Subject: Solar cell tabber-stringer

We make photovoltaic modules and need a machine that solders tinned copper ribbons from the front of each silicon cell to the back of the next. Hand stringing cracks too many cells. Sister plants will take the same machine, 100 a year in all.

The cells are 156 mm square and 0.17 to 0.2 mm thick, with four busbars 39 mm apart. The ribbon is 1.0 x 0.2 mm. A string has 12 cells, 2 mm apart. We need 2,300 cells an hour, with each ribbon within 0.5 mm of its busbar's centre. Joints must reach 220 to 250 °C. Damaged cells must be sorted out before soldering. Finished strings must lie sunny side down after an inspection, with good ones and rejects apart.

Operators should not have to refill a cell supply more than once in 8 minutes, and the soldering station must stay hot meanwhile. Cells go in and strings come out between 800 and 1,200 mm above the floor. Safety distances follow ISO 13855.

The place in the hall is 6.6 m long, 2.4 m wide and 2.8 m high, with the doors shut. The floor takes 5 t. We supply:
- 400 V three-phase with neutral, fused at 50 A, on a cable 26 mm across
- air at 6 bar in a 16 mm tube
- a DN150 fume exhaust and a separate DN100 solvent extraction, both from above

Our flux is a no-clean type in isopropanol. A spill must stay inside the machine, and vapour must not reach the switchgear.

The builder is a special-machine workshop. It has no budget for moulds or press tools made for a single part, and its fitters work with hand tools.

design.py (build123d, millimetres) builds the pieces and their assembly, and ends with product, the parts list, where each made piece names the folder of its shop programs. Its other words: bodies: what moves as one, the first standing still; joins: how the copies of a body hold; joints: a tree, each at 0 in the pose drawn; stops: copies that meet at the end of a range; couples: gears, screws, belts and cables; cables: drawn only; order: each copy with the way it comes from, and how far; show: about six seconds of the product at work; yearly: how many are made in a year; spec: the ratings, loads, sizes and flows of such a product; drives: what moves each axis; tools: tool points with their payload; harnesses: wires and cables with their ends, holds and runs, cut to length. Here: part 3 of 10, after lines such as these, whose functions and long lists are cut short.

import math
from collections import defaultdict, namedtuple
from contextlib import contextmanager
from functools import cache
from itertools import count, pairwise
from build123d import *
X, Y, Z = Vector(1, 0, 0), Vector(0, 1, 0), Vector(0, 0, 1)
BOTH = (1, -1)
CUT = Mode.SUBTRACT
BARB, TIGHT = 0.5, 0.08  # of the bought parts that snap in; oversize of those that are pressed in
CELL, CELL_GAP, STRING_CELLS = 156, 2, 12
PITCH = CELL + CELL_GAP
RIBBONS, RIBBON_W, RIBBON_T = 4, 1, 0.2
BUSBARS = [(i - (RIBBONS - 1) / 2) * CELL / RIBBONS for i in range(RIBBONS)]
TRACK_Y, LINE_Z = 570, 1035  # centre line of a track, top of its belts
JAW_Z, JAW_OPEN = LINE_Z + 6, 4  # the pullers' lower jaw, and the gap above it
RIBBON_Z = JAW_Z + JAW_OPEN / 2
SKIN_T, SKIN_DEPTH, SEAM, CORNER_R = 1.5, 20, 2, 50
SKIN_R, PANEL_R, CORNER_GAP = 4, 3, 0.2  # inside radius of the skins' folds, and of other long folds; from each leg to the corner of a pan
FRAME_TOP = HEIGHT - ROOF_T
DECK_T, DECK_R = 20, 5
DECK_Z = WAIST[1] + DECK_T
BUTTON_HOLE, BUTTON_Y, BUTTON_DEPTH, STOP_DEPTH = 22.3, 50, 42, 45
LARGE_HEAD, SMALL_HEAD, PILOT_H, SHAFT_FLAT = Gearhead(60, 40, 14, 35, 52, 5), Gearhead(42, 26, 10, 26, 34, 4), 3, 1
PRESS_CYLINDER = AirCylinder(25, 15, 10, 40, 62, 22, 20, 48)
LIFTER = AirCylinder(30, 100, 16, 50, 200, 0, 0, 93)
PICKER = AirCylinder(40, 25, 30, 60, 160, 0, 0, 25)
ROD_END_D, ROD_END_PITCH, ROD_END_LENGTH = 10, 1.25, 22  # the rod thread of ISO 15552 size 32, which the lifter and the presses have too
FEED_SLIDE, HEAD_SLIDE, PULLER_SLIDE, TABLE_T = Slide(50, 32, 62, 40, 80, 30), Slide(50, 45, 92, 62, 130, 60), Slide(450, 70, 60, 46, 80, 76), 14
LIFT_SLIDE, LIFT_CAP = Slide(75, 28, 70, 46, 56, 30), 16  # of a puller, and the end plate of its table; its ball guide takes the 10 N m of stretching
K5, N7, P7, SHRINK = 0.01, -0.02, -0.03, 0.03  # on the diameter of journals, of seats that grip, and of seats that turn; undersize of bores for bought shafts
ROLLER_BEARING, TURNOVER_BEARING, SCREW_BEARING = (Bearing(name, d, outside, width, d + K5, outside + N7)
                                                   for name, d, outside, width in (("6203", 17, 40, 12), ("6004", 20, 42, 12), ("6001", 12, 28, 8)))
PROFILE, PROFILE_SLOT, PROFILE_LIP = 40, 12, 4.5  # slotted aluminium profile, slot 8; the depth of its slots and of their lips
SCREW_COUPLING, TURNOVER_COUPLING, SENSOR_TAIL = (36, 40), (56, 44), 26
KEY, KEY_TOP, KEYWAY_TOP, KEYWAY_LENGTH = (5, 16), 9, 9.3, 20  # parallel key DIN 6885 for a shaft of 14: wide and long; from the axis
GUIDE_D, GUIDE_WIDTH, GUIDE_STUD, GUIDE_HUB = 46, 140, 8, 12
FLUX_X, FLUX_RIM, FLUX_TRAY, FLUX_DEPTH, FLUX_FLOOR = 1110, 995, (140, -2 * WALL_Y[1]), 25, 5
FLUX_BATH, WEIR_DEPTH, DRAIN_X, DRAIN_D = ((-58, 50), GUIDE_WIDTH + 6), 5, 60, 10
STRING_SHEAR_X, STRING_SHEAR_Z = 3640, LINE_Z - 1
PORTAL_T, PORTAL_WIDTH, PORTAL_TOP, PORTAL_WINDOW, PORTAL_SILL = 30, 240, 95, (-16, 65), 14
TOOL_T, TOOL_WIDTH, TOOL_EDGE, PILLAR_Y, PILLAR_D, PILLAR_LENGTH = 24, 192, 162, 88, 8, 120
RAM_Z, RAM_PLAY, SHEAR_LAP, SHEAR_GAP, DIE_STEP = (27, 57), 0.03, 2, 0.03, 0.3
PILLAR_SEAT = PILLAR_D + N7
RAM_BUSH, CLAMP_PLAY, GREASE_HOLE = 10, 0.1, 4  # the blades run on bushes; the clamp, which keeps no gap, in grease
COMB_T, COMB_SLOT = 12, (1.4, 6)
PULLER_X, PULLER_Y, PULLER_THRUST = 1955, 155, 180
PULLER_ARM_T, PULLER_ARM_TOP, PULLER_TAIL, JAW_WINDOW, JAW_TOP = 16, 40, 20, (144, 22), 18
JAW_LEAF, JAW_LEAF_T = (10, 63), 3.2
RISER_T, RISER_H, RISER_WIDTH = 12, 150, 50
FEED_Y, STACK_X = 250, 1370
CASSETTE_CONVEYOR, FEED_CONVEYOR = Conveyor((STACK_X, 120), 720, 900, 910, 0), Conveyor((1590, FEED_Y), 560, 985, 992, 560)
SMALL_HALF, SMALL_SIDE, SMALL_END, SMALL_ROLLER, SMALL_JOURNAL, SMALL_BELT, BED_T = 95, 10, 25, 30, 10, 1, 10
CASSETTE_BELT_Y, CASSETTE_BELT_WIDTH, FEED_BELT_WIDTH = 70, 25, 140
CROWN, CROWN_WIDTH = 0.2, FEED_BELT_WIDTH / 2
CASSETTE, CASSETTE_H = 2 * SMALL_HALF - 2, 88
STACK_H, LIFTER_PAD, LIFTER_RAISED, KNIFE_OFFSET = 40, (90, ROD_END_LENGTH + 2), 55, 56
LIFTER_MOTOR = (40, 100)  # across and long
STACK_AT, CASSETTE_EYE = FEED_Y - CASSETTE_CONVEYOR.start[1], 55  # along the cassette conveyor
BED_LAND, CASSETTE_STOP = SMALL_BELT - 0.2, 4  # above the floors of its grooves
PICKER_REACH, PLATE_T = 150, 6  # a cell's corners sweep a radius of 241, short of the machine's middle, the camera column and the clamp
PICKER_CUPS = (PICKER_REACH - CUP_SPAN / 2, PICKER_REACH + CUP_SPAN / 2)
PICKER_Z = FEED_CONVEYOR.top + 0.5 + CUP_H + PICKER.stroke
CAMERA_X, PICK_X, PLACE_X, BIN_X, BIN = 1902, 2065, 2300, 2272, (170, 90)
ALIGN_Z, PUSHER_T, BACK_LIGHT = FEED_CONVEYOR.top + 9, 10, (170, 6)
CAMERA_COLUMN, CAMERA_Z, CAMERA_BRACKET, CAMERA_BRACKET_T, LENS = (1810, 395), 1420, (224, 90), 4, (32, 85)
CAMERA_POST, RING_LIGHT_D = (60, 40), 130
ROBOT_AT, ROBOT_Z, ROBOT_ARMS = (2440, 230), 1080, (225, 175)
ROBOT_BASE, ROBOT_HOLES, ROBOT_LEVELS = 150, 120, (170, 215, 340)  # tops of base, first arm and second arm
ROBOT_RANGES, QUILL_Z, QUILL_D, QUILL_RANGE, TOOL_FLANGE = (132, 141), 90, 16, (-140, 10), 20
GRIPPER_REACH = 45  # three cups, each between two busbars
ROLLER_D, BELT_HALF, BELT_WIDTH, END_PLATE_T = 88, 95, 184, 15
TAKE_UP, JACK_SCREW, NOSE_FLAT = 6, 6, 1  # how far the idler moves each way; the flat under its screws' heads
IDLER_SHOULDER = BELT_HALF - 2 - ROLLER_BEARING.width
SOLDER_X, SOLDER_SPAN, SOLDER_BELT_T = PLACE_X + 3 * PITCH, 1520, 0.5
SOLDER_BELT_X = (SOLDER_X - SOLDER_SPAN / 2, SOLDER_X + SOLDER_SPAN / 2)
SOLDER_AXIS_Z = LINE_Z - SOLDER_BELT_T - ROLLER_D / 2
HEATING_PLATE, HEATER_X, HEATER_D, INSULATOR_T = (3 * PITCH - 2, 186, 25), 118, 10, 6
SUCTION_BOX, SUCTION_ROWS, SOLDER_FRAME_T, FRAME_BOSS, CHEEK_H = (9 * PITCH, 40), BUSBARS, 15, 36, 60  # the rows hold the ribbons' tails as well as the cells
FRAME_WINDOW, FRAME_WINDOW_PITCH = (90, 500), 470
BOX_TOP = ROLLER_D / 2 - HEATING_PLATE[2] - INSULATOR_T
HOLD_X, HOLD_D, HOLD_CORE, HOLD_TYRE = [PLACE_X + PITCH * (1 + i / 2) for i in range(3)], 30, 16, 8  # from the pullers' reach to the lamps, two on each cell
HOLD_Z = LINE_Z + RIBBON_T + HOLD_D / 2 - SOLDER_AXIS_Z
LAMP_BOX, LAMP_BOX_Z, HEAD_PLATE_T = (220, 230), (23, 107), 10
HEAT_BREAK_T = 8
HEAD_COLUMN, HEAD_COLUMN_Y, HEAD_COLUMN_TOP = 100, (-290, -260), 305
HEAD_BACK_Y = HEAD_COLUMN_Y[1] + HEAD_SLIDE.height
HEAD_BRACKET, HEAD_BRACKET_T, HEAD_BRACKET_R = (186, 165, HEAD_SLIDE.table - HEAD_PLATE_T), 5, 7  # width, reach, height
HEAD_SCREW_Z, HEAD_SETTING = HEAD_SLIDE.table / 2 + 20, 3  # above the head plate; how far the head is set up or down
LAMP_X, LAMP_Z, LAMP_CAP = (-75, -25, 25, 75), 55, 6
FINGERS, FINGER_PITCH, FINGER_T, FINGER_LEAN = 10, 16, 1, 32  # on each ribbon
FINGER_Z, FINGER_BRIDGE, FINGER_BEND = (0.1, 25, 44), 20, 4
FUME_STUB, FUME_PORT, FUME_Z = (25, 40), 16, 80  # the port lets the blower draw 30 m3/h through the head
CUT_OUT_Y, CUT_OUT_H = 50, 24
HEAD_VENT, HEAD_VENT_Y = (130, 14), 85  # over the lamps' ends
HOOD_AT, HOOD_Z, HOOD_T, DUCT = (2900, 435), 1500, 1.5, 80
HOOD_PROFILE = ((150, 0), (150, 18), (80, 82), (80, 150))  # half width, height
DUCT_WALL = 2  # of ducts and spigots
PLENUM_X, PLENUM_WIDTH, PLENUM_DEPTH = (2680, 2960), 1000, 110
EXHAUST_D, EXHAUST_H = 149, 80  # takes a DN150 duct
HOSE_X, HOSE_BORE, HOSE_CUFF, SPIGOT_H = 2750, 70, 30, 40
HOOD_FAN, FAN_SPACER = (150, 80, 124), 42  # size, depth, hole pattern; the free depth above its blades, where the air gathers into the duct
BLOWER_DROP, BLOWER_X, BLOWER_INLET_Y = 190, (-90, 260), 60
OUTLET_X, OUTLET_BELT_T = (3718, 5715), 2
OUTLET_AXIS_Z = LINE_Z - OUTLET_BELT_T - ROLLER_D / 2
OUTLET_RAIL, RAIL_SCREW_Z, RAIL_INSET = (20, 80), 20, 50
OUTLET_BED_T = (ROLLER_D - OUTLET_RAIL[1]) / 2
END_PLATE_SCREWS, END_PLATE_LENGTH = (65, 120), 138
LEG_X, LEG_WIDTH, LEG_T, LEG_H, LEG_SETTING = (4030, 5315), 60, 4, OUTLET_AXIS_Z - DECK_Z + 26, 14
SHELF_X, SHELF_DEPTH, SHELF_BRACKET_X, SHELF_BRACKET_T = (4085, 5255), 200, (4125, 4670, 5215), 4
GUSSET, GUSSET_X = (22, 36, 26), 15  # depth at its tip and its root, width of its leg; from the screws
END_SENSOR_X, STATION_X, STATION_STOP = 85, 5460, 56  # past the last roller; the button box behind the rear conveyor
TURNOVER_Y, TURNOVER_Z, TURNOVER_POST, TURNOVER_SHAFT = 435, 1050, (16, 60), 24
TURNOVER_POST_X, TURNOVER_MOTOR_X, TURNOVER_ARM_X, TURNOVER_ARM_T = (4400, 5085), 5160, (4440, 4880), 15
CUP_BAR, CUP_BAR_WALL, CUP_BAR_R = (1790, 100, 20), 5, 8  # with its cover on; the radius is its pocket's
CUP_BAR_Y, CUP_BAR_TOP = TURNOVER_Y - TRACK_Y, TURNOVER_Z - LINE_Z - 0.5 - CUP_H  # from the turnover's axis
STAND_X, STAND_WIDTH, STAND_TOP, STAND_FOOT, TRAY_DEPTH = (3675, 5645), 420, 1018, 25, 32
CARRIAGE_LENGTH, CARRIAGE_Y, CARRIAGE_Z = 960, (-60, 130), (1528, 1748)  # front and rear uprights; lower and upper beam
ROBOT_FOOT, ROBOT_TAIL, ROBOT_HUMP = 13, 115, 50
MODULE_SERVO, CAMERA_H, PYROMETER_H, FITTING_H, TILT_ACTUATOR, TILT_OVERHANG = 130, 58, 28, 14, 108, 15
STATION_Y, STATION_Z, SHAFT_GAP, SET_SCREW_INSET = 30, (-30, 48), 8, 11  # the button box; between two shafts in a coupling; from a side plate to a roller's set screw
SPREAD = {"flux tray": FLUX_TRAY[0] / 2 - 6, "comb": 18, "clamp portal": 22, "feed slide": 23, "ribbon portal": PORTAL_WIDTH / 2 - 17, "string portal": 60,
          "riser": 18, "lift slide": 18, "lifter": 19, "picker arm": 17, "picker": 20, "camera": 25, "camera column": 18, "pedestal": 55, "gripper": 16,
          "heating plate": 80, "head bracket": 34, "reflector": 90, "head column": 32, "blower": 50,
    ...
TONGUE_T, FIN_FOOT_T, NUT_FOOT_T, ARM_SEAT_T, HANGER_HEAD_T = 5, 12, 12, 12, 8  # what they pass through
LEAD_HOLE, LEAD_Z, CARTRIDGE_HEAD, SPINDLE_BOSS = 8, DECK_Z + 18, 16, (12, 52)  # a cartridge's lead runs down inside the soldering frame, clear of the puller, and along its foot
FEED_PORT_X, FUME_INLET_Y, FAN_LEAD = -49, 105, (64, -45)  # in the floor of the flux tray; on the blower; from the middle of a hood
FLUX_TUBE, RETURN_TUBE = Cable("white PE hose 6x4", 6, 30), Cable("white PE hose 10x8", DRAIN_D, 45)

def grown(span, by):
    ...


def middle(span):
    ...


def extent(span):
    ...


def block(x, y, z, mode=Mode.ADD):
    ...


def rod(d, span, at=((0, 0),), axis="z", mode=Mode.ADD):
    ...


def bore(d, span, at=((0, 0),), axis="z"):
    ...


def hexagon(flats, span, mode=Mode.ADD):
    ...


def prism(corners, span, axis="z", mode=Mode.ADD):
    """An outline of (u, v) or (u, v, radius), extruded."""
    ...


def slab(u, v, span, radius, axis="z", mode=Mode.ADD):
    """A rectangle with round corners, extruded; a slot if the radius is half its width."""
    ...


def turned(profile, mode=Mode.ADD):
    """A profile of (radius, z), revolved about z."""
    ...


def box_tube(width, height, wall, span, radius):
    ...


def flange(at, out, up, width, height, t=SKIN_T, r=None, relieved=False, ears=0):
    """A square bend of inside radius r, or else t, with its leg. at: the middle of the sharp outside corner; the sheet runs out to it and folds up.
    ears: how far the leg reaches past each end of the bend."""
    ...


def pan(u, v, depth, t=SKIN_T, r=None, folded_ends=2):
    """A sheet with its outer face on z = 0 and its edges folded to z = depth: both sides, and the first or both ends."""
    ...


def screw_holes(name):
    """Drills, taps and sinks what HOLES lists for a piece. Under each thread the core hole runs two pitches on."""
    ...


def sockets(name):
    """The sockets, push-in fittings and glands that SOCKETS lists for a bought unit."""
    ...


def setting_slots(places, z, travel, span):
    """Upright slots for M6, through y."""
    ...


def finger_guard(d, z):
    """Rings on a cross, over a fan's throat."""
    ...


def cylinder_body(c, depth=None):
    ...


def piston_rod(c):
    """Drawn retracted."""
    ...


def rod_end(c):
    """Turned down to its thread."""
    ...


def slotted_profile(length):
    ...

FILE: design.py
def make_flux_tray():
    # From solid, so that it has no seam. The pump keeps it full through its floor; the weir sets the level and spills into the return tube, which is pushed tight into the drain
    with BuildPart() as piece:
        slab(*FLUX_TRAY, (0, FLUX_DEPTH), 2)
        slab(*FLUX_BATH, (FLUX_FLOOR, FLUX_DEPTH), 6.5, mode=CUT)
        slab((FLUX_BATH[0][1] - 10, DRAIN_X + 7), 40, (FLUX_DEPTH - WEIR_DEPTH, FLUX_DEPTH), 6.5, mode=CUT)
        bore(DRAIN_D, (0, FLUX_DEPTH), [(DRAIN_X, 0)])
        bore(FLUX_TUBE.d, (0, FLUX_FLOOR), [(FEED_PORT_X, 0)])
        screw_holes("Flux tray")
    return piece.part


def make_flux_heater():
    with BuildPart() as piece:
        slab(80, 140, (-1.5, 0), 5)
        sockets("Flux heater")
    return piece.part


def comb_blank():
    with BuildPart() as blank:
        foot, top = DECK_Z - RIBBON_Z, COMB_SLOT[1]
        prism([(-30, foot), (30, foot), (30, -60, 20), (75, -20, 5), (75, top), (-75, top), (-75, -20, 5), (-30, -60, 20)], COMB_T, "x")
        screw_holes("Ribbon comb")
    return blank.part


def make_ribbon_comb():
    # Sets the ribbons to the pitch of the busbars
    blank, (width, depth) = comb_blank(), COMB_SLOT
    with BuildPart() as piece:
        add(blank)
        for y in BUSBARS:
            slab(grown((y, y), width / 2), (0, depth + 1), COMB_T, 0.15, "x", CUT)
    return piece.part


# ---- Clamp and shears: two-pillar tools in a portal
def portal(height):
    prism([(-PORTAL_WIDTH / 2, -height), (PORTAL_WIDTH / 2, -height), (PORTAL_WIDTH / 2, PORTAL_TOP, 5), (-PORTAL_WIDTH / 2, PORTAL_TOP, 5)], PORTAL_T, "x")
    slab(TOOL_WIDTH + 14, PORTAL_WINDOW, PORTAL_T, 6.5, "x", CUT)
    slab(PORTAL_WIDTH - 70, (PORTAL_SILL - height, -45), PORTAL_T, 12, "x", CUT)
    bore(PILLAR_SEAT, (PORTAL_TOP - PILLAR_LENGTH - 9, PORTAL_TOP), [(0, s * PILLAR_Y) for s in BOTH])


def anvil(face):
    """face: its working edge, as (x, z) from right to left."""
    block(TOOL_T, TOOL_WIDTH, (PORTAL_WINDOW[0], -8))
    prism([(face[-1][0], -8), (face[0][0], -8), *face], TOOL_EDGE, "y")
    bore(PILLAR_SEAT, (PORTAL_WINDOW[0], 0), [(0, s * PILLAR_Y) for s in BOTH])


def ram(face, guide):
    """face: its working edge when shut; guide: its bores at the pillars. The ram is drawn open."""
    block(TOOL_T, TOOL_WIDTH, RAM_Z)
    prism([(face[-1][0], RAM_Z[0]), (face[0][0], RAM_Z[0]), *[(x, z + PRESS_CYLINDER.stroke) for x, z in face]], TOOL_EDGE, "y")
    bore(guide, RAM_Z, [(0, s * PILLAR_Y) for s in BOTH])


def die_face(lift):
    return [(10, lift), (0.5, lift), (-0.5, lift - DIE_STEP), (-10, lift - DIE_STEP)]


def make_ribbon_portal():
    with BuildPart() as piece:
        portal(RIBBON_Z - DECK_Z)
        screw_holes("Ribbon portal")
    return piece.part


def make_clamp_portal():
    with BuildPart() as piece:
        portal(RIBBON_Z - DECK_Z - FEED_SLIDE.height)
        screw_holes("Clamp portal")
    return piece.part


def make_string_portal():
    with BuildPart() as piece:
        portal(STRING_SHEAR_Z - DECK_Z)
        screw_holes("String portal")
    return piece.part


def make_lower_clamp_jaw():
    # Holds the ribbon for stretching and cutting, and steps it where it crosses between two cells.
    # The puller stretches the new end before it draws it out, while the step is still shut in the die
    with BuildPart() as piece:
        anvil(die_face(0))
    return piece.part


def make_upper_clamp_jaw():
    with BuildPart() as piece:
        ram(die_face(RIBBON_T / 2), PILLAR_D + CLAMP_PLAY)
        screw_holes("Upper clamp jaw")
    return piece.part


def make_lower_blade():
    with BuildPart() as piece:
        anvil([(0, 0), (-2, 0), (-10, -2)])
    return piece.part


def make_upper_blade():
    # Bevelled at 45 degrees
    with BuildPart() as piece:
        ram([(8 + SHEAR_GAP, 8 - SHEAR_LAP), (SHEAR_GAP, -SHEAR_LAP)], RAM_BUSH)
        screw_holes("Upper blade")
    return piece.part


def make_ram_bush():
    with BuildPart() as piece:
        rod(RAM_BUSH + TIGHT, RAM_Z)
        bore(PILLAR_D + RAM_PLAY, RAM_Z)
    return piece.part


def make_pillar():
    # Drawn out by its thread when the tools are changed
    with BuildPart() as piece:
        rod(PILLAR_D, (0, PILLAR_LENGTH))
        chamfer(piece.edges().filter_by(GeomType.CIRCLE), 0.5)
        bore(5, (PILLAR_LENGTH - 12, PILLAR_LENGTH))
    return piece.part


# ---- Ribbon pullers
def make_puller_riser():
    # Carries the lift slide on the module's carriage
    with BuildPart() as piece:
        face, heel = LIFT_SLIDE.height / 2, -PULLER_SLIDE.table / 2
        prism([(heel, 0), (face + RISER_T, 0), (face + RISER_T, RISER_H), (face, RISER_H), (face, RISER_T, 9), (heel, RISER_T)], RISER_WIDTH, "y")
        screw_holes("Puller riser")
    return piece.part


def make_puller_arm():
    # The sill of its window is the lower jaw
    with BuildPart() as piece:
        tail, side = -PULLER_Y - LIFT_SLIDE.width / 2, JAW_WINDOW[0] / 2 + 10
        prism([(side, -4), (side, PULLER_ARM_TOP, 6), (tail, PULLER_ARM_TOP), (tail, PULLER_TAIL), (-side - 24, PULLER_TAIL, 8), (-side, -4)], PULLER_ARM_T, "x")
        slab(JAW_WINDOW[0], (0, JAW_WINDOW[1]), PULLER_ARM_T, 3.5, "x", CUT)
        screw_holes("Puller arm")
    return piece.part


def jaw_bar(stock=0):
    """stock: left on its sides and its gripping face."""
    side, under = JAW_WINDOW[0] / 2 - 0.1 + stock, JAW_OPEN - stock
    (boss, lug), leaf = JAW_LEAF, JAW_OPEN + JAW_LEAF_T
    half = [(side, under, 4), (side, JAW_TOP), (lug, JAW_TOP), (lug, leaf, 4.5), (boss, leaf, 4.5), (boss, JAW_TOP)]
    prism(half + [(-u, *rest) for u, *rest in reversed(half)], PULLER_ARM_T - 1, "x")


def make_puller_jaw():
    # Drawn open. Its leaves bend as far as the arm's sill sags, so that each ribbon gets a quarter of the force
    with BuildPart() as piece:
        jaw_bar()
        screw_holes("Puller jaw")
    return piece.part


# ---- Cell feed. A conveyor's origin lies on the deck, under its first roller.
def roller_height(c):
    return c.top - DECK_Z - SMALL_BELT - SMALL_ROLLER / 2


def conveyor_side(c, motor, lug=None):
    """lug: (x, z) of what a lug on its top edge carries."""
    top, z, rise = c.side - DECK_Z, roller_height(c), []
    if lug:
        x, peak = lug[0], lug[1] - DECK_Z + 15
        rise = [(x + 45, top, 20), (x + 15, peak, 10), (x - 15, peak, 10), (x - 45, top, 20)]
    prism([(-SMALL_END, 0), (c.span + SMALL_END, 0), (c.span + SMALL_END, top, 10), *rise, (-SMALL_END, top, 10)], SMALL_SIDE, "y")
    slab((70, c.span - 70), (20, z - 20), SMALL_SIDE, 12, "y", CUT)
    bore(SMALL_JOURNAL + 2, SMALL_SIDE, [(0, z), (c.span, z)], "y")
    if motor:
        bore(SMALL_HEAD.pilot, SMALL_SIDE, [(c.driven, z)], "y")


def small_roller(driven):
    r, j, face, end = SMALL_ROLLER / 2, SMALL_JOURNAL / 2 - 0.025, SMALL_HALF - 1.1, SMALL_HALF + SMALL_SIDE
    half = ([(r, face)] if driven else [(r, CROWN_WIDTH / 2), (r - CROWN, face)]) + [(j, face), (j, end - 0.5), (j - 0.5, end), (0, end)]
    turned(([(0, 4 - face), (r, 4 - face)] if driven else [(a, -z) for a, z in reversed(half)]) + half)
    if driven:
        bore(SMALL_HEAD.shaft, (-face, SMALL_HEAD.reach + 2 - end))


def belt_loop(span, roller, t, width):
    slab((-roller / 2 - t, span + roller / 2 + t), roller + 2 * t, width, roller / 2 + t, "y")
    slab((-roller / 2, span + roller / 2), roller, width, roller / 2, "y", CUT)


def make_cassette_motor_side():
    with BuildPart() as piece:
        conveyor_side(CASSETTE_CONVEYOR, motor=True)
        screw_holes("Cassette motor side")
    return piece.part


def make_cassette_plain_side():
    # With a lug for the sensor that stops the lifter when the top cell stands at the picker's height
    with BuildPart() as piece:
        conveyor_side(CASSETTE_CONVEYOR, motor=False, lug=(STACK_AT + KNIFE_OFFSET, FEED_CONVEYOR.top))
        screw_holes("Cassette plain side")
    return piece.part


def make_cassette_bed():
    # Two grooves guide the belts; the rib across its end stops the cassette over the lifter
    with BuildPart() as piece:
        run, land = (20, CASSETTE_CONVEYOR.span - 20), BED_LAND
        block(run, 2 * SMALL_HALF, (-BED_T, land))
        block((run[0], STACK_AT - CASSETTE / 2), 2 * SMALL_HALF, (land, CASSETTE_STOP))
        with Locations(*[(0, s * CASSETTE_BELT_Y) for s in BOTH]):
            block(run, CASSETTE_BELT_WIDTH + 0.2, (0, CASSETTE_STOP), CUT)
        bore(LIFTER_PAD[0] + 10, (-BED_T, land), [(STACK_AT, 0)])
        screw_holes("Cassette bed")
    return piece.part


def make_feed_motor_side():
    # With a lug for the aligner's cylinder
    with BuildPart() as piece:
        conveyor_side(FEED_CONVEYOR, motor=True, lug=(CAMERA_X - FEED_CONVEYOR.start[0], ALIGN_Z))
        screw_holes("Feed motor side")
    return piece.part


def make_feed_plain_side():
    with BuildPart() as piece:
        conveyor_side(FEED_CONVEYOR, motor=False)
        screw_holes("Feed plain side")
    return piece.part


def make_feed_bed():
    with BuildPart() as piece:
        block((20, FEED_CONVEYOR.span - 20), 2 * SMALL_HALF, (-BED_T, 0))
        x, (size, t) = CAMERA_X - FEED_CONVEYOR.start[0], BACK_LIGHT
        slab(grown((x, x), size / 2 + 0.2), size + 0.4, (-t - 0.2, 0), 6, mode=CUT)
        screw_holes("Feed bed")
    return piece.part


def make_small_drive_roller():
    with BuildPart() as piece:
        small_roller(driven=True)
        screw_holes("Small drive roller")
    return piece.part


def make_small_idler_roller():
    # Crowned, so that the belt runs in the middle
    with BuildPart() as piece:
        small_roller(driven=False)
    return piece.part


def make_roller_bush():
    with BuildPart() as piece:
        r = SMALL_JOURNAL / 2
        turned([(r, -1), (r + 4, -1), (r + 4, 0), (r + 1 + TIGHT / 2, 0), (r + 1 + TIGHT / 2, 9), (r, 9)])
    return piece.part


def make_cassette_belt():
    with BuildPart() as piece:
        belt_loop(CASSETTE_CONVEYOR.span, SMALL_ROLLER, SMALL_BELT, CASSETTE_BELT_WIDTH)
    return piece.part


def make_feed_belt():
    with BuildPart() as piece:
        belt_loop(FEED_CONVEYOR.span, SMALL_ROLLER, SMALL_BELT, FEED_BELT_WIDTH)
    return piece.part


def make_cassette():
    # Four tabs guide the stack; the lifter passes through its floor
    with BuildPart() as piece:
        tab, reach = 70, PITCH / 2 + SKIN_T
        with BuildSketch():
            RectangleRounded(CASSETTE, CASSETTE, 10)
            Circle(LIFTER_PAD[0] / 2 + 8, mode=CUT)
            with PolarLocations(reach, 4):
                Rectangle(CASSETTE, tab + 2 * SKIN_T, align=(Align.MIN, Align.CENTER), mode=CUT)
        extrude(amount=SKIN_T)
        for out in (X, Y, -X, -Y):
            flange(out * reach, out, Z, tab, CASSETTE_H, relieved=True)
    return piece.part


def make_cell_stack():
    with BuildPart() as piece:
        block(CELL, CELL, (0, STACK_H))
        chamfer(piece.edges().filter_by(Axis.Z), 1.5)
    return piece.part


def make_air_knife():
    with BuildPart() as piece:
        top = FEED_CONVEYOR.top - CASSETTE_CONVEYOR.side
        rod(6, (-9, 0))
        rod(10, (0, top - 8))
        block(30, 20, (top - 8, top + 4))
        for s in BOTH:
            block(26, (6 * s, 10 * s), (top - 2.5, top - 1.5), CUT)
        sockets("Air knife")
    return piece.part


def make_lifter():
    with BuildPart() as piece:
        cylinder_body(LIFTER)
        size, length = LIFTER_MOTOR
        slab(size, size, (-LIFTER.length - length, -LIFTER.length), 4)
        screw_holes("Lifter")
        sockets("Lifter")
    return piece.part


def make_lifter_rod():
    with BuildPart() as piece:
        piston_rod(LIFTER)
        rod_end(LIFTER)
    return piece.part


def make_lifter_pad():
    # Screwed home on the shoulder of the lifter's rod
    with BuildPart() as piece:
        d, t = LIFTER_PAD
        turned([(ROD_END_D / 2, -t), (16, -t), (d / 2, -8), (d / 2, -1), (d / 2 - 1, 0), (ROD_END_D / 2, 0)])
    return piece.part


def make_picker_actuator():
    with BuildPart() as piece:
        cylinder_body(PICKER)
        screw_holes("Picker actuator")
        sockets("Picker actuator")
    return piece.part


def make_picker_ram():
    with BuildPart() as piece:
        piston_rod(PICKER)
        bore(16.1, (0, PICKER.tip))
        bore(22.1, (-6.05, 0.05))
    return piece.part


def make_picker_spindle():
    with BuildPart() as piece:
        top = PICKER_Z - PICKER.stroke - DECK_Z - PICKER.length
        turned([(0, -6), (11, -6), (11, 0), (8, 0), (8, PICKER.tip + 0.1), (24, PICKER.tip + 0.1), (24, top), (0, top)])
        rod(SPINDLE_BOSS[0], (top, top + SPINDLE_BOSS[1]))
        screw_holes("Picker spindle")
        sockets("Picker spindle")
    return piece.part


def make_picker_arm():
    # Double-ended: one end picks while the other drops
    with BuildPart() as piece:
        end = PICKER_CUPS[1] + 12
        half = [(end, -14, 8), (end, 14, 8), (70, 14, 40), (0, 30, 40)]
        prism(half + [(-u, v, r) for u, v, r in reversed(half[:3])] + [(-70, -14, 40), (0, -30, 40), (70, -14, 40)], (0, PLATE_T))
        bore(13, (0, PLATE_T))
        for s in BOTH:
            slab((s * 55, s * (PICKER_CUPS[0] - 15)), 10, (0, PLATE_T), 5, mode=CUT)
            slab((s * (PICKER_CUPS[0] + 15), s * (PICKER_CUPS[1] - 15)), 10, (0, PLATE_T), 5, mode=CUT)
        screw_holes("Picker arm")
    return piece.part


def make_pusher():
    # Squares the cell; the bed keeps it from turning
    with BuildPart() as piece:
        slab(100, 2 * (ALIGN_Z - FEED_CONVEYOR.top + SMALL_BELT - 0.2), (0, PUSHER_T), 2)
        screw_holes("Pusher")
    return piece.part


def make_back_light():
    with BuildPart() as piece:
        slab(BACK_LIGHT[0], BACK_LIGHT[0], (0, BACK_LIGHT[1]), 6)
        sockets("Back light")
    return piece.part


def make_reject_bin():
    with BuildPart() as piece:
        pan(BIN[0], 2 * FEED_Y + BIN[0], BIN[1], r=PANEL_R)
    return piece.part


def make_camera_column():
    # Two screws keep it from turning
    with BuildPart() as piece:
        block(*CAMERA_POST, CAMERA_Z - 10 - DECK_Z)
        screw_holes("Camera column")
    return piece.part


def make_camera_bracket():
    with BuildPart() as piece:
        (width, drop), t = CAMERA_BRACKET, CAMERA_BRACKET_T
        web = CAMERA_COLUMN[1] - FEED_Y + CAMERA_POST[1] / 2 + t
        prism([(-40, -40, 15), (40, -40, 15), (width / 2, web - 40), (width / 2, web - 2 * t), (-width / 2, web - 2 * t), (-width / 2, web - 40)], (-t, 0))
        flange((0, web, 0), Y, -Z, width, drop, t)
        bore(LENS[0] + 2, (-t, 0))
        screw_holes("Camera bracket")
    return piece.part


def make_camera():
    with BuildPart() as piece:
        slab(62, 62, (0, CAMERA_H), 5)
        rod(LENS[0], (-LENS[1], 0))
        bore(LENS[0] - 6, (-LENS[1], 3 - LENS[1]))
        screw_holes("Camera")
        sockets("Camera")
    return piece.part


def make_ring_light():
    with BuildPart() as piece:
        turned([(LENS[0] / 2, 0), (60, -22), (RING_LIGHT_D / 2, -22), (RING_LIGHT_D / 2, 6), (LENS[0] / 2, 6)])
        sockets("Ring light")
    return piece.part


# ---- Robot: each link has its origin on its own axis, at the height of the mounting face
def make_pedestal():
    # Square bar, faced at both ends
    with BuildPart() as piece:
        block(ROBOT_BASE, ROBOT_BASE, (0, ROBOT_Z - DECK_Z))
        screw_holes("Pedestal")
    return piece.part

def make_robot_base():
    with BuildPart() as piece:
        top = ROBOT_LEVELS[0]
        slab(ROBOT_BASE, ROBOT_BASE, (0, ROBOT_FOOT), 8)
        slab((-ROBOT_TAIL, 52), 104, (ROBOT_FOOT, top), 30)
        bore(60.1, (top - 20, top))
        screw_holes("Robot base")
        sockets("Robot base")
    return piece.part


def make_robot_first_arm():
    with BuildPart() as piece:
        base, top, _ = ROBOT_LEVELS
        slab((-48, ROBOT_ARMS[0] + 48), 96, (base + 0.05, top), 48)
        fillet(piece.edges().group_by(Axis.Z)[-1], 8)
        rod(60, (base - 19, base + 1))
        bore(50.1, (top - 20, top), [(ROBOT_ARMS[0], 0)])
    return piece.part


def make_robot_second_arm():
    with BuildPart() as piece:
        _, under, top = ROBOT_LEVELS
        reach = ROBOT_ARMS[1]
        slab((-52, reach + 42), 96, (under + 0.05, top + ROBOT_HUMP), 42)
        prism([(40, top + ROBOT_HUMP), (reach - 30, top), (reach + 50, top), (reach + 50, top + ROBOT_HUMP)], 100, "y", CUT)
        fillet([e for e in piece.edges().filter_by(Axis.Y) if e.length > 90], 60)
        fillet([e for e in piece.edges() if e.bounding_box().min.Z > top - 1 and e.bounding_box().size.Y < 90], 14)
        rod(50, (under - 19, under + 1))
        bore(QUILL_D + 0.1, (under, top), [(reach, 0)])
        sockets("Robot second arm")
    return piece.part


def make_robot_quill():
    with BuildPart() as piece:
        _, under, top = ROBOT_LEVELS
        down, up = QUILL_RANGE
        rod(QUILL_D, (QUILL_Z, top - down + 10))
        rod(28, (under + 0.05 - up - 10, under + 0.05 - up))
        rod(28, (top - down, top - down + 10))
        bore(8.1, (QUILL_Z, QUILL_Z + 15))
        bore(12.1, (QUILL_Z + 14.95, QUILL_Z + 20.05))
    return piece.part


def make_robot_flange():
    with BuildPart() as piece:
        turned([(0, -TOOL_FLANGE), (22, -TOOL_FLANGE), (22, -8), (12, -8), (12, -0.05), (4, -0.05), (4, 15), (6, 15), (6, 20), (0, 20)])
        screw_holes("Robot flange")
    return piece.part


def make_gripper_plate():
    with BuildPart() as piece:
        prism([(*polar(GRIPPER_REACH + 20, angle), 10) for angle in range(0, 360, 120)], (-PLATE_T, 0))
        screw_holes("Gripper plate")
    return piece.part


# ---- Soldering belt: the origin lies on the axis of its first roller
def make_drive_roller():
    # One end is keyed to the gearhead's shaft; the set screw bears on the key
    with BuildPart() as piece:
        r, face, j, end = ROLLER_D / 2, BELT_HALF - 2, ROLLER_BEARING.journal / 2, BELT_HALF + ROLLER_BEARING.width
        turned([(0, -face), (r - 1, -face), (r, 1 - face), (r, face - 1), (r - 1, face), (j + 2.5, face), (j + 2.5, BELT_HALF), (j, BELT_HALF), (j, end - 0.5), (j - 0.5, end), (0, end)])
        bore(LARGE_HEAD.shaft, (-face, 24 - face))
        block((0, KEYWAY_TOP), KEY[0], (-face, KEYWAY_LENGTH - face), CUT)
        bore(KEY[0] + 1, (0, r), [(0, KEYWAY_LENGTH - face)], "x")  # the slotting tool runs out in it
        screw_holes("Drive roller")
    return piece.part


def make_idler_roller():
    # From thick tube, with a bearing in each end
    with BuildPart() as piece:
        r, face, seat, floor = ROLLER_D / 2, BELT_HALF - 2, (ROLLER_BEARING.outside + P7) / 2, IDLER_SHOULDER
        half = [(r, face - 1), (r - 1, face), (seat + 0.5, face), (seat, face - 0.5), (seat, floor), (ROLLER_BEARING.outside / 2 - 3, floor)]
        turned(half + [(a, -z) for a, z in reversed(half)])
    return piece.part


def make_idler_axle():
    # Stands still; its ends slide in slots, and a screw through each tensions and tracks the belt
    with BuildPart() as piece:
        j, end = ROLLER_BEARING.journal / 2, BELT_HALF + END_PLATE_T
        half = [(ROLLER_BEARING.bore / 2 + 2.5, IDLER_SHOULDER), (j, IDLER_SHOULDER), (j, end - 0.5), (j - 0.5, end), (0, end)]
        turned([(a, -z) for a, z in reversed(half)] + half)
        screw_holes("Idler axle")
    return piece.part


def take_up_slot(x, span, axis):
    width = ROLLER_BEARING.bore + 0.1
    slab(grown((x, x), width / 2 + TAKE_UP), width, span, width / 2, axis, CUT)


def make_solder_frame():
    # Carries the belt from one side, so that it slips off toward the doors; counterbored on both faces, it serves either track
    with BuildPart() as piece:
        span, foot, boss = SOLDER_SPAN, DECK_Z - SOLDER_AXIS_Z, FRAME_BOSS
        first, last = (x - SOLDER_BELT_X[0] for x in grown((HOLD_X[0], HOLD_X[-1]), 14))
        prism([(-boss, foot), (span + boss, foot), (span + boss, boss, 20), (span - boss, boss, 8), (span - 60, BOX_TOP, 12),
               (last, BOX_TOP, 12), (last, HOLD_Z + 12, 10), (first, HOLD_Z + 12, 10), (first, BOX_TOP, 12),
               (60, BOX_TOP, 12), (boss, boss, 8), (-boss, boss, 20)], SOLDER_FRAME_T, "y")
        for i in range(3):
            slab(tuple(x + FRAME_WINDOW_PITCH * i for x in FRAME_WINDOW), (foot + 35, -60), SOLDER_FRAME_T, 20, "y", CUT)
        bore(LARGE_HEAD.pilot, SOLDER_FRAME_T, [(span, 0)], "y")
        take_up_slot(0, SOLDER_FRAME_T, "y")
        screw_holes("Solder frame")
    return piece.part


def make_solder_cheek():
    # Carries the rollers' outer ends, inside the belt's loop
    with BuildPart() as piece:
        end = SOLDER_SPAN / 2
        slab(SOLDER_SPAN + CHEEK_H, CHEEK_H, (0, END_PLATE_T), CHEEK_H / 2, "y")
        block((-end - CHEEK_H, NOSE_FLAT - end - CHEEK_H / 2), (0, END_PLATE_T), CHEEK_H, CUT)
        bore(ROLLER_BEARING.seat, (0, ROLLER_BEARING.width), [(end, 0)], "y")
        bore(ROLLER_BEARING.outside - 6, (0, ROLLER_BEARING.width + 1), [(end, 0)], "y")
        take_up_slot(-end, (0, END_PLATE_T), "y")
        screw_holes("Solder cheek")
    return piece.part


def suction_rooms(span):
    for i in (-1, 0, 1):
        slab(grown((3 * PITCH * i,) * 2, 1.5 * PITCH - 14), 130, span, 12, mode=CUT)


def make_suction_box():
    with BuildPart() as piece:
        length, depth = SUCTION_BOX
        block(length, 2 * BELT_HALF, (-depth, 0))
        slab(length - 28, 130, (6 - depth, 0), 12, mode=CUT)
        screw_holes("Suction box")
    return piece.part


def make_insulator():
    # Seals the box, and keeps the plates' heat out of it
    with BuildPart() as piece:
        block(SUCTION_BOX[0], HEATING_PLATE[1], (0, INSULATOR_T))
        suction_rooms((0, INSULATOR_T))
        screw_holes("Insulator")
    return piece.part


def make_heating_plate():
    # Grooves lead the suction to the holes in the belt
    with BuildPart() as piece:
        length, width, t = HEATING_PLATE
        block(length, width, (-t, 0))
        for y in SUCTION_ROWS:
            slab(length - 16, (y - 3, y + 3), (-2, 0), 3, mode=CUT)
        bore(4, (-t, 0), [(PITCH * i, y) for i in (-1, 0, 1) for y in SUCTION_ROWS])
        bore(HEATER_D, width, [(s * HEATER_X, -t / 2) for s in BOTH], "y")
        screw_holes("Heating plate")
    return piece.part


def make_cartridge_heater():
    with BuildPart() as piece:
        turned([(0, -180), (HEATER_D / 2 - 0.02, -180), (HEATER_D / 2 - 0.02, -10), (6, -10), (6, 0), (0, 0)])
        hexagon(14, (0, 7))
        rod(12, (7, CARTRIDGE_HEAD))  # its lead leaves at a right angle
    return piece.part


def make_suction_nipple():
    with BuildPart() as piece:
        turned([(9, -28), (12, -28), (12, 0), (15, 0), (15, 6), (12.5, 6), (12.5, 30), (9, 30)])
    return piece.part


def make_solder_belt():
    with BuildPart() as piece:
        span = SOLDER_SPAN
        belt_loop(span, ROLLER_D, SOLDER_BELT_T, BELT_WIDTH)
        bore(4, ROLLER_D + 2, [(PITCH / 2 * (i + 0.3), y) for i in range(int(2 * span / PITCH)) for y in SUCTION_ROWS])
    return piece.part


def make_hold_down_roller():
    # Its soft tyres roll on the ribbons and keep them on the busbars. It turns on ball bearings, but is drawn in one with its stud
    with BuildPart() as piece:
        rod(GUIDE_STUD, (1 - SOLDER_FRAME_T, 0))
        rod(HOLD_CORE, (0, BELT_HALF + BUSBARS[-1] + HOLD_TYRE))
        for y in BUSBARS:
            rod(HOLD_D, grown((BELT_HALF + y,) * 2, HOLD_TYRE / 2))
    return piece.part


# ---- Lamp head
def head_vents(span):
    """Fresh air is drawn in through these; it cools the plate and the lamps' ends, and sweeps the pyrometer's lens."""
    length, width = HEAD_VENT
    for s in BOTH:
        slab(length, grown((s * HEAD_VENT_Y,) * 2, width / 2), span, width / 2, mode=CUT)


def make_head_column():
    with BuildPart() as piece:
        block(HEAD_COLUMN, extent(HEAD_COLUMN_Y), (DECK_Z - LINE_Z, HEAD_COLUMN_TOP))
        screw_holes("Head column")
    return piece.part


def make_head_bracket():
    # Its back is screwed to the slide through slots, which set the height of the fingers; its two wings carry the head plate
    with BuildPart() as piece:
        (width, reach, height), t, r = HEAD_BRACKET, HEAD_BRACKET_T, HEAD_BRACKET_R
        block(width - 2 * (r + t), (0, t), (0, height))
        for s in BOTH:
            flange((s * width / 2, 0, height / 2), s * X, Y, height, reach, t, r)
        prism([(40, height), (reach, 20), (reach, height)], width, "x", CUT)
        setting_slots([s * SPREAD["head bracket"] for s in BOTH], HEAD_SCREW_Z, HEAD_SETTING, (0, t))
        screw_holes("Head bracket")
    return piece.part


def make_head_plate():
    with BuildPart() as piece:
        x, y = (size / 2 - 10 for size in LAMP_BOX)
        prism([(-x, HEAD_BACK_Y, 8), (x, HEAD_BACK_Y, 8), (x, y, 8), (-x, y, 8)], (0, HEAD_PLATE_T))
        head_vents((0, HEAD_PLATE_T))
        screw_holes("Head plate")
    return piece.part


def make_reflector():
    with BuildPart() as piece:
        pan(*LAMP_BOX, -extent(LAMP_BOX_Z))
        bore(FUME_PORT, (0, LAMP_BOX[0] / 2), [(0, FUME_Z - LAMP_BOX_Z[1])], "x")
        bore(12, LAMP_BOX[1], [(x, LAMP_Z - LAMP_BOX_Z[1]) for x in LAMP_X], "y")
        head_vents((-SKIN_T, 0))
        screw_holes("Reflector")
    return piece.part


def make_infrared_lamp():
    with BuildPart() as piece:
        rod(10, LAMP_BOX[1])
        for s in BOTH:
            wall = LAMP_BOX[1] / 2
            turned([(r, s * z) for r, z in ((0, wall - 12), (6, wall - 12), (6, wall + 0.05), (6 + BARB, wall + 0.05), (6, wall + LAMP_CAP), (0, wall + LAMP_CAP))])
    return piece.part


def make_finger_spring():
    # Presses two ribbons all along their busbars; each row is cut from one strip, in place of single sprung pins
    with BuildPart() as piece:
        (tip, root, top), t, length = FINGER_Z, FINGER_T, LAMP_BOX[0] - 2 * SKIN_T - CORNER_GAP
        half, outer = (CELL / RIBBONS + t) / 2, FINGER_BEND + t
        wide = t * math.hypot(FINGER_LEAN, root - tip) / (root - tip) / 2
        finger = ((-FINGER_LEAN - wide, root), (-wide, tip), (wide, tip), (-FINGER_LEAN + wide, root))
        fingers = [(FINGER_PITCH * (i - (FINGERS - 1) / 2) + u, z) for i in range(FINGERS) for u, z in finger]
        block(length, FINGER_BRIDGE / 4, (top - t, top))
        for x in (s * (length - FINGER_BRIDGE) / 2 for s in BOTH):
            block(grown((x, x), FINGER_BRIDGE / 2), 2 * (half - outer), (top - t, top))
            for s in BOTH:
                flange((x, s * half, top), s * Y, -Z, FINGER_BRIDGE, top - root, t, FINGER_BEND)
        for s in BOTH:
            prism([(-length / 2, top - outer - t), (-length / 2, root), *fingers, (length / 2, root), (length / 2, top - outer - t)], (s * (half - t), s * half), "y")
    return piece.part


def make_heat_break():
    # Keeps the reflector off the head plate, with the incoming air between them
    with BuildPart() as piece:
        x, y = (size - 20 for size in LAMP_BOX)
        slab(x, y, (0, HEAT_BREAK_T), 8)
        slab(x - 40, y - 24, (0, HEAT_BREAK_T), 8, mode=CUT)
        screw_holes("Heat break")
    return piece.part


def make_fume_stub():
    # Takes a hose of 25
    with BuildPart() as piece:
        d, length = FUME_STUB
        rod(d, (0, length))
        bore(d - 2 * SKIN_T, (0, length))
    return piece.part


def make_lamp_cut_out():
    # Its tip lies on the reflector
    with BuildPart() as piece:
        rod(6, (-HEAD_PLATE_T - HEAT_BREAK_T, 0))
        rod(10, (-HEAD_PLATE_T, 0))
        hexagon(17, (0, 6))
        rod(16, (6, CUT_OUT_H))
    return piece.part


def make_pyrometer():
    with BuildPart() as piece:
        rod(12, (-10, 0))
        hexagon(14, (0, 5))
        rod(13, (5, PYROMETER_H))
    return piece.part


# ---- Fume extraction
def hood_side():
    """Slope and rim of one side; the four meet at their inner edges."""
    (wide, _), (_, rim), (narrow, neck), (_, top) = HOOD_PROFILE
    lean, t, collar = math.atan2(wide - narrow, neck - rim), HOOD_T, neck + 10
    shift, run = t * math.tan(lean / 2), math.hypot(wide - narrow, neck - rim)
    with BuildPart() as side:
        prism([(wide, 0), (wide + t, 0), (wide + t, rim + shift, 2 * t), (narrow + t, neck + shift, t), (narrow + t, collar), (narrow, collar), (narrow, neck, 2 * t), (wide, rim, t)],
              2 * wide - t, "y")
        for s in BOTH:
            with BuildSketch(Plane((wide, 0, rim), x_dir=(narrow - wide, 0, neck - rim), z_dir=(math.cos(lean), 0, math.sin(lean)))):
                Polygon(*[(u, s * (v - CORNER_GAP)) for u, v in ((shift, wide - t), (run - 2 * shift, narrow), (2 * top, narrow), (2 * top, wide + t), (shift, wide + t))], align=None)
            extrude(amount=top, both=True, mode=CUT)
    return side.part


def make_fume_hood():
    # Folded from one cross-shaped blank; the welds that close its corners are left undrawn
    side, (_, _, (narrow, neck), (_, top)) = hood_side(), HOOD_PROFILE
    with BuildPart() as piece:
        pan(2 * (narrow + HOOD_T), 2 * (narrow + HOOD_T), neck + 5 - top, HOOD_T)
        with Locations((0, 0, -top - HOOD_T)), PolarLocations(0, 4):
            add(side)
        slab(DUCT - 2 * DUCT_WALL, DUCT - 2 * DUCT_WALL, (-HOOD_T, 0), 2, mode=CUT)
        screw_holes("Fume hood")
    return piece.part


def make_hood_duct():
    with BuildPart() as piece:
        box_tube(DUCT, DUCT, DUCT_WALL, (0, FRAME_TOP - PLENUM_DEPTH - HOOD_Z - HOOD_PROFILE[-1][1] - HOOD_T), 2 * DUCT_WALL)
        screw_holes("Hood duct")
    return piece.part


def make_plenum():
    # The welds that close its corners are left undrawn
    with BuildPart() as piece:
        pan(extent(PLENUM_X), PLENUM_WIDTH, PLENUM_DEPTH, r=PANEL_R)
        for s in BOTH:
            slab(grown((HOOD_AT[0] - middle(PLENUM_X),) * 2, DUCT / 2 - DUCT_WALL), grown((s * HOOD_AT[1],) * 2, DUCT / 2 - DUCT_WALL), (0, SKIN_T), 2, mode=CUT)
        bore(HOSE_BORE - 2 * DUCT_WALL, (0, SKIN_T), [(HOSE_X - middle(PLENUM_X), 0)])
    return piece.part


def make_hose_spigot():
    with BuildPart() as piece:
        rod(HOSE_BORE, (-SPIGOT_H, 0))
        bore(HOSE_BORE - 2 * DUCT_WALL, (-SPIGOT_H, 0))
    return piece.part


def make_exhaust_spigot():
    with BuildPart() as piece:
        rod(EXHAUST_D, (0, EXHAUST_H))
        bore(EXHAUST_D - 2 * DUCT_WALL, (0, EXHAUST_H))
    return piece.part


def make_exhaust_hose():
    with BuildPart() as piece:
        length, r = FRAME_TOP - PLENUM_DEPTH - DECK_Z - 10, HOSE_BORE / 2
        ribbed = length - 2 * HOSE_CUFF
        coils = round(ribbed / 16)
        turned([(r + 2, length), (r, length), (r, 0), (r + 2, 0), *[(r + 2 + 3 * (i % 2), HOSE_CUFF + ribbed * i / (2 * coils)) for i in range(2 * coils + 1)]])
    return piece.part


def make_hose_clip():
    with BuildPart() as piece:
        r = HOSE_BORE / 2 + 2
        rod(2 * r + 1.6, 12)
        rod(11, 24, [(r + 5, 0)], "y")
        bore(2 * r, 12)
    return piece.part


def make_hood_fan():
    with BuildPart() as piece:
        size, depth, _ = HOOD_FAN
        slab(size, size, (-depth, 0), 8)
        bore(size - 10, (-depth, 0))
        rod(56, (-depth, -FAN_SPACER))
        finger_guard(size - 10, -depth)
        screw_holes("Hood fan")
        sockets("Hood fan")
    return piece.part


def make_blower():
    # Hangs under the deck and blows up through it
    with BuildPart() as piece:
        rod(HOSE_BORE, (-70, DECK_T + SPIGOT_H))
        slab(130, 130, (-14, 0), 10)
        rod(280, 110, [(0, -BLOWER_DROP)], "x")
        rod(150, (55, BLOWER_X[1]), [(0, -BLOWER_DROP)], "x")
        rod(25, (BLOWER_X[0], -55), [(BLOWER_INLET_Y * s, -BLOWER_DROP) for s in BOTH], "x")
        rod(25, (55, -BLOWER_X[0]), [(FUME_INLET_Y * s, -BLOWER_DROP) for s in BOTH], "x")
        bore(250, 90, [(0, -BLOWER_DROP)], "x")
        rod(80, 90, [(0, -BLOWER_DROP)], "x")
        bore(21, (BLOWER_X[0], 0), [(BLOWER_INLET_Y * s, -BLOWER_DROP) for s in BOTH], "x")
        bore(21, (0, -BLOWER_X[0]), [(FUME_INLET_Y * s, -BLOWER_DROP) for s in BOTH], "x")
        bore(HOSE_BORE - 8, (-BLOWER_DROP / 2, DECK_T + SPIGOT_H))
        screw_holes("Blower")
        sockets("Blower")
    return piece.part


# ---- Outlet conveyors
def outlet_rail():
    """Plain flat bar; x points away from the belt's middle."""
    t, height = OUTLET_RAIL
    block((-t, 0), height, extent(OUTLET_X) - 2 * RAIL_INSET)


def end_plate():
    """Lies against the rail on z = 0."""
    rod(OUTLET_RAIL[1], (0, END_PLATE_T))
    block((0, END_PLATE_LENGTH), OUTLET_RAIL[1], (0, END_PLATE_T))


def take_up_plate():
    end_plate()
    block((-OUTLET_RAIL[1], NOSE_FLAT - OUTLET_RAIL[1] / 2), OUTLET_RAIL[1], (0, END_PLATE_T), CUT)
    take_up_slot(0, (0, END_PLATE_T), "z")


def make_inner_outlet_rail():
    with BuildPart() as piece:
        outlet_rail()
        screw_holes("Inner outlet rail")
    return piece.part


def make_outer_outlet_rail():
    with BuildPart() as piece:
        outlet_rail()
        screw_holes("Outer outlet rail")
    return piece.part


def make_outlet_bed():
    with BuildPart() as piece:
        block(extent(OUTLET_X) - 2 * RAIL_INSET, 2 * BELT_HALF, (-OUTLET_BED_T, 0))
        screw_holes("Outlet bed")
    return piece.part


def make_bearing_plate():
    # The floor of its seat is relieved for the inner ring
    with BuildPart() as piece:
        end_plate()
        bore(ROLLER_BEARING.seat, (0, ROLLER_BEARING.width))
        bore(ROLLER_BEARING.outside - 6, (0, ROLLER_BEARING.width + 1))
        screw_holes("Bearing plate")
    return piece.part


def make_motor_plate():
    with BuildPart() as piece:
        end_plate()
        bore(LARGE_HEAD.pilot, (0, END_PLATE_T))
        screw_holes("Motor plate")
    return piece.part


def make_take_up_plate():
    with BuildPart() as piece:
        take_up_plate()
        screw_holes("Take up plate")
    return piece.part


def make_sensor_plate():
    # The take-up plate that carries the end sensor
    with BuildPart() as piece:
        take_up_plate()
        screw_holes("Sensor plate")
    return piece.part


def make_outlet_belt():
    with BuildPart() as piece:
        belt_loop(extent(OUTLET_X), ROLLER_D, OUTLET_BELT_T, BELT_WIDTH)
    return piece.part


def leg_screws(side):
    """Two on the outer side hold the leg square."""
    return [k * SPREAD["leg"] for k in BOTH] if side > 0 else [0]


def make_conveyor_leg():
    # Its slots set the belt level with the soldering belt and the turnover's cups
    with BuildPart() as piece:
        block(LEG_WIDTH, 2 * (BELT_HALF - LEG_T), (0, LEG_T))
        for s in BOTH:
            flange((0, s * (BELT_HALF + LEG_T), 0), s * Y, Z, LEG_WIDTH, LEG_H, LEG_T)
            setting_slots(leg_screws(s), OUTLET_AXIS_Z - DECK_Z, LEG_SETTING, (s * BELT_HALF, s * (BELT_HALF + LEG_T)))
        screw_holes("Conveyor leg")
    return piece.part


def make_shelf():
    # For strings that the operator takes off
    with BuildPart() as piece:
        pan(extent(SHELF_X), SHELF_DEPTH, 12, r=PANEL_R)
    return piece.part


def make_shelf_bracket():
    # A gusset, with a flange folded against the rail
    with BuildPart() as piece:
        (tip, root, leg), t, reach, high = GUSSET, SHELF_BRACKET_T, SHELF_DEPTH - 20, OUTLET_RAIL[1] - 4
        prism([(2 * t, 0), (2 * t, -high), (leg, -high, 6), (leg, -root, 10), (reach - 15, -tip, 4), (reach, 0)], (GUSSET_X, GUSSET_X + t), "x")
        flange((GUSSET_X + t, 0, -high / 2), -Y, -X, high, 2 * GUSSET_X + t, t)
        screw_holes("Shelf bracket")
    return piece.part


def make_sensor_tongue():
    # Reaches round the end of the belt
    with BuildPart() as piece:
        edge = BELT_HALF + 2 * END_PLATE_T
        prism([(-70, BELT_HALF), (ROLLER_D / 2 + 6, BELT_HALF, 4), (ROLLER_D / 2 + 6, -20, 4), (END_SENSOR_X + 30, -20, 8), (END_SENSOR_X + 30, edge, 8), (-70, edge)], TONGUE_T)
        screw_holes("Sensor tongue")
    return piece.part


def make_end_sensor():
    with BuildPart() as piece:
        rod(8, (-TONGUE_T, SENSOR_TAIL))
        hexagon(13, (0, 4))
    return piece.part


def make_button_box():
    with BuildPart() as piece:
        slab(180, (0, 2 * STATION_Y), STATION_Z, 5)
        block(220, (0, 3), (8, 32))
        rod(28, (STATION_Z[1], STATION_Z[1] + 12), [(x, STATION_Y) for x in (-68, -28, 12)])
        bore(BUTTON_HOLE, (0, STATION_Z[1]), [(STATION_STOP, STATION_Y)])
        screw_holes("Button box")
        sockets("Button box")
    return piece.part


# ---- Turnover: the origin lies on its axis
def turnover_post(seat, width=TURNOVER_POST[1]):
    t, top, foot = TURNOVER_POST[0], TURNOVER_POST[1] / 2, DECK_Z - TURNOVER_Z
    prism([(-width / 2, foot), (width / 2, foot), (width / 2, top, 4), (-width / 2, top, 4)], t, "x")
    bore(seat, t, axis="x")


def make_bearing_post():
    # The bearing stops on a shoulder
    with BuildPart() as piece:
        turnover_post(TURNOVER_BEARING.outside - 5)
        face = TURNOVER_POST[0] / 2
        bore(TURNOVER_BEARING.seat, (face - TURNOVER_BEARING.width, face), axis="x")
        screw_holes("Bearing post")
    return piece.part


def make_motor_post():
    with BuildPart() as piece:
        turnover_post(LARGE_HEAD.pilot, LARGE_HEAD.size + 8)
        screw_holes("Motor post")
    return piece.part


def make_turnover_shaft():
    with BuildPart() as piece:
        r, body, t = TURNOVER_BEARING.journal / 2, TURNOVER_SHAFT / 2, TURNOVER_POST[0]
        span, end = extent(TURNOVER_POST_X) - t, TURNOVER_MOTOR_X - TURNOVER_POST_X[0] - t / 2 - LARGE_HEAD.reach - SHAFT_GAP
        turned([(0, -t), (r - 1, -t), (r, 1 - t), (r, 0), (body, 0), (body, span), (r, span), (r, end - 1), (r - 1, end), (0, end)])
        for x in TURNOVER_ARM_X:  # flats for the arms' set screws
            block((body - SHAFT_FLAT, body), TURNOVER_SHAFT, grown((x - TURNOVER_POST_X[0] - t / 2,) * 2, 6), CUT)
    return piece.part


def make_turnover_arm():
    with BuildPart() as piece:
        seat, tip = CUP_BAR_TOP - CUP_BAR[2], CUP_BAR_Y - CUP_BAR[1] / 2
        prism([(20, 20, 12), (-16, 20, 12), (-62, seat, 10), (tip, seat), (tip, seat - ARM_SEAT_T), (20, seat - ARM_SEAT_T, 16)], TURNOVER_ARM_T, "x")
        bore(TURNOVER_SHAFT, TURNOVER_ARM_T, axis="x")
        screw_holes("Turnover arm")
    return piece.part


def make_cup_bar():
    # Milled from flat bar; its pocket leads the vacuum to the cups
    with BuildPart() as piece:
        (length, width, height), t = CUP_BAR, CUP_BAR_WALL
        block(length, width, (-height, -t))
        slab(length - 2 * t, width - 2 * t, (t - height, -t), CUP_BAR_R, mode=CUT)
        screw_holes("Cup bar")
    return piece.part


def make_bar_cover():
    # Closes the pocket and takes the cups
    with BuildPart() as piece:
        block(*CUP_BAR[:2], (-CUP_BAR_WALL, 0))
        screw_holes("Bar cover")
    return piece.part


def make_tray_stand():
    with BuildPart() as piece:
        height = STAND_TOP - DECK_Z
        pan(extent(STAND_X), STAND_WIDTH, PANEL_R + SKIN_T - height, r=PANEL_R)
        for s in BOTH:
            flange((0, s * (STAND_WIDTH / 2 - SKIN_T), -height), -Z, s * Y, extent(STAND_X) - 2 * (SKIN_T + CORNER_GAP), STAND_FOOT, r=PANEL_R)
        screw_holes("Tray stand")
    return piece.part


def make_string_tray():
    # One for good strings, one for rejects
    with BuildPart() as piece:
        pan(extent(STAND_X), STAND_WIDTH / 2 - 1, TRAY_DEPTH, r=PANEL_R)
    return piece.part


# ---- Gantry
def make_carriage_upper_beam():
    with BuildPart() as piece:
        slotted_profile(CARRIAGE_LENGTH)
        screw_holes("Carriage upper beam")
    return piece.part


def make_carriage_lower_beam():
    with BuildPart() as piece:
        slotted_profile(CARRIAGE_LENGTH)
        screw_holes("Carriage lower beam")
    return piece.part


def make_carriage_upper_tie():
    with BuildPart() as piece:
        slotted_profile(extent(CARRIAGE_Y))
        screw_holes("Carriage upper tie")
    return piece.part


def make_carriage_lower_tie():
    with BuildPart() as piece:
        slotted_profile(extent(CARRIAGE_Y))
        screw_holes("Carriage lower tie")
    return piece.part


def make_front_upright():
    with BuildPart() as piece:
        slotted_profile(extent(CARRIAGE_Z) - PROFILE)
        screw_holes("Front upright")
    return piece.part
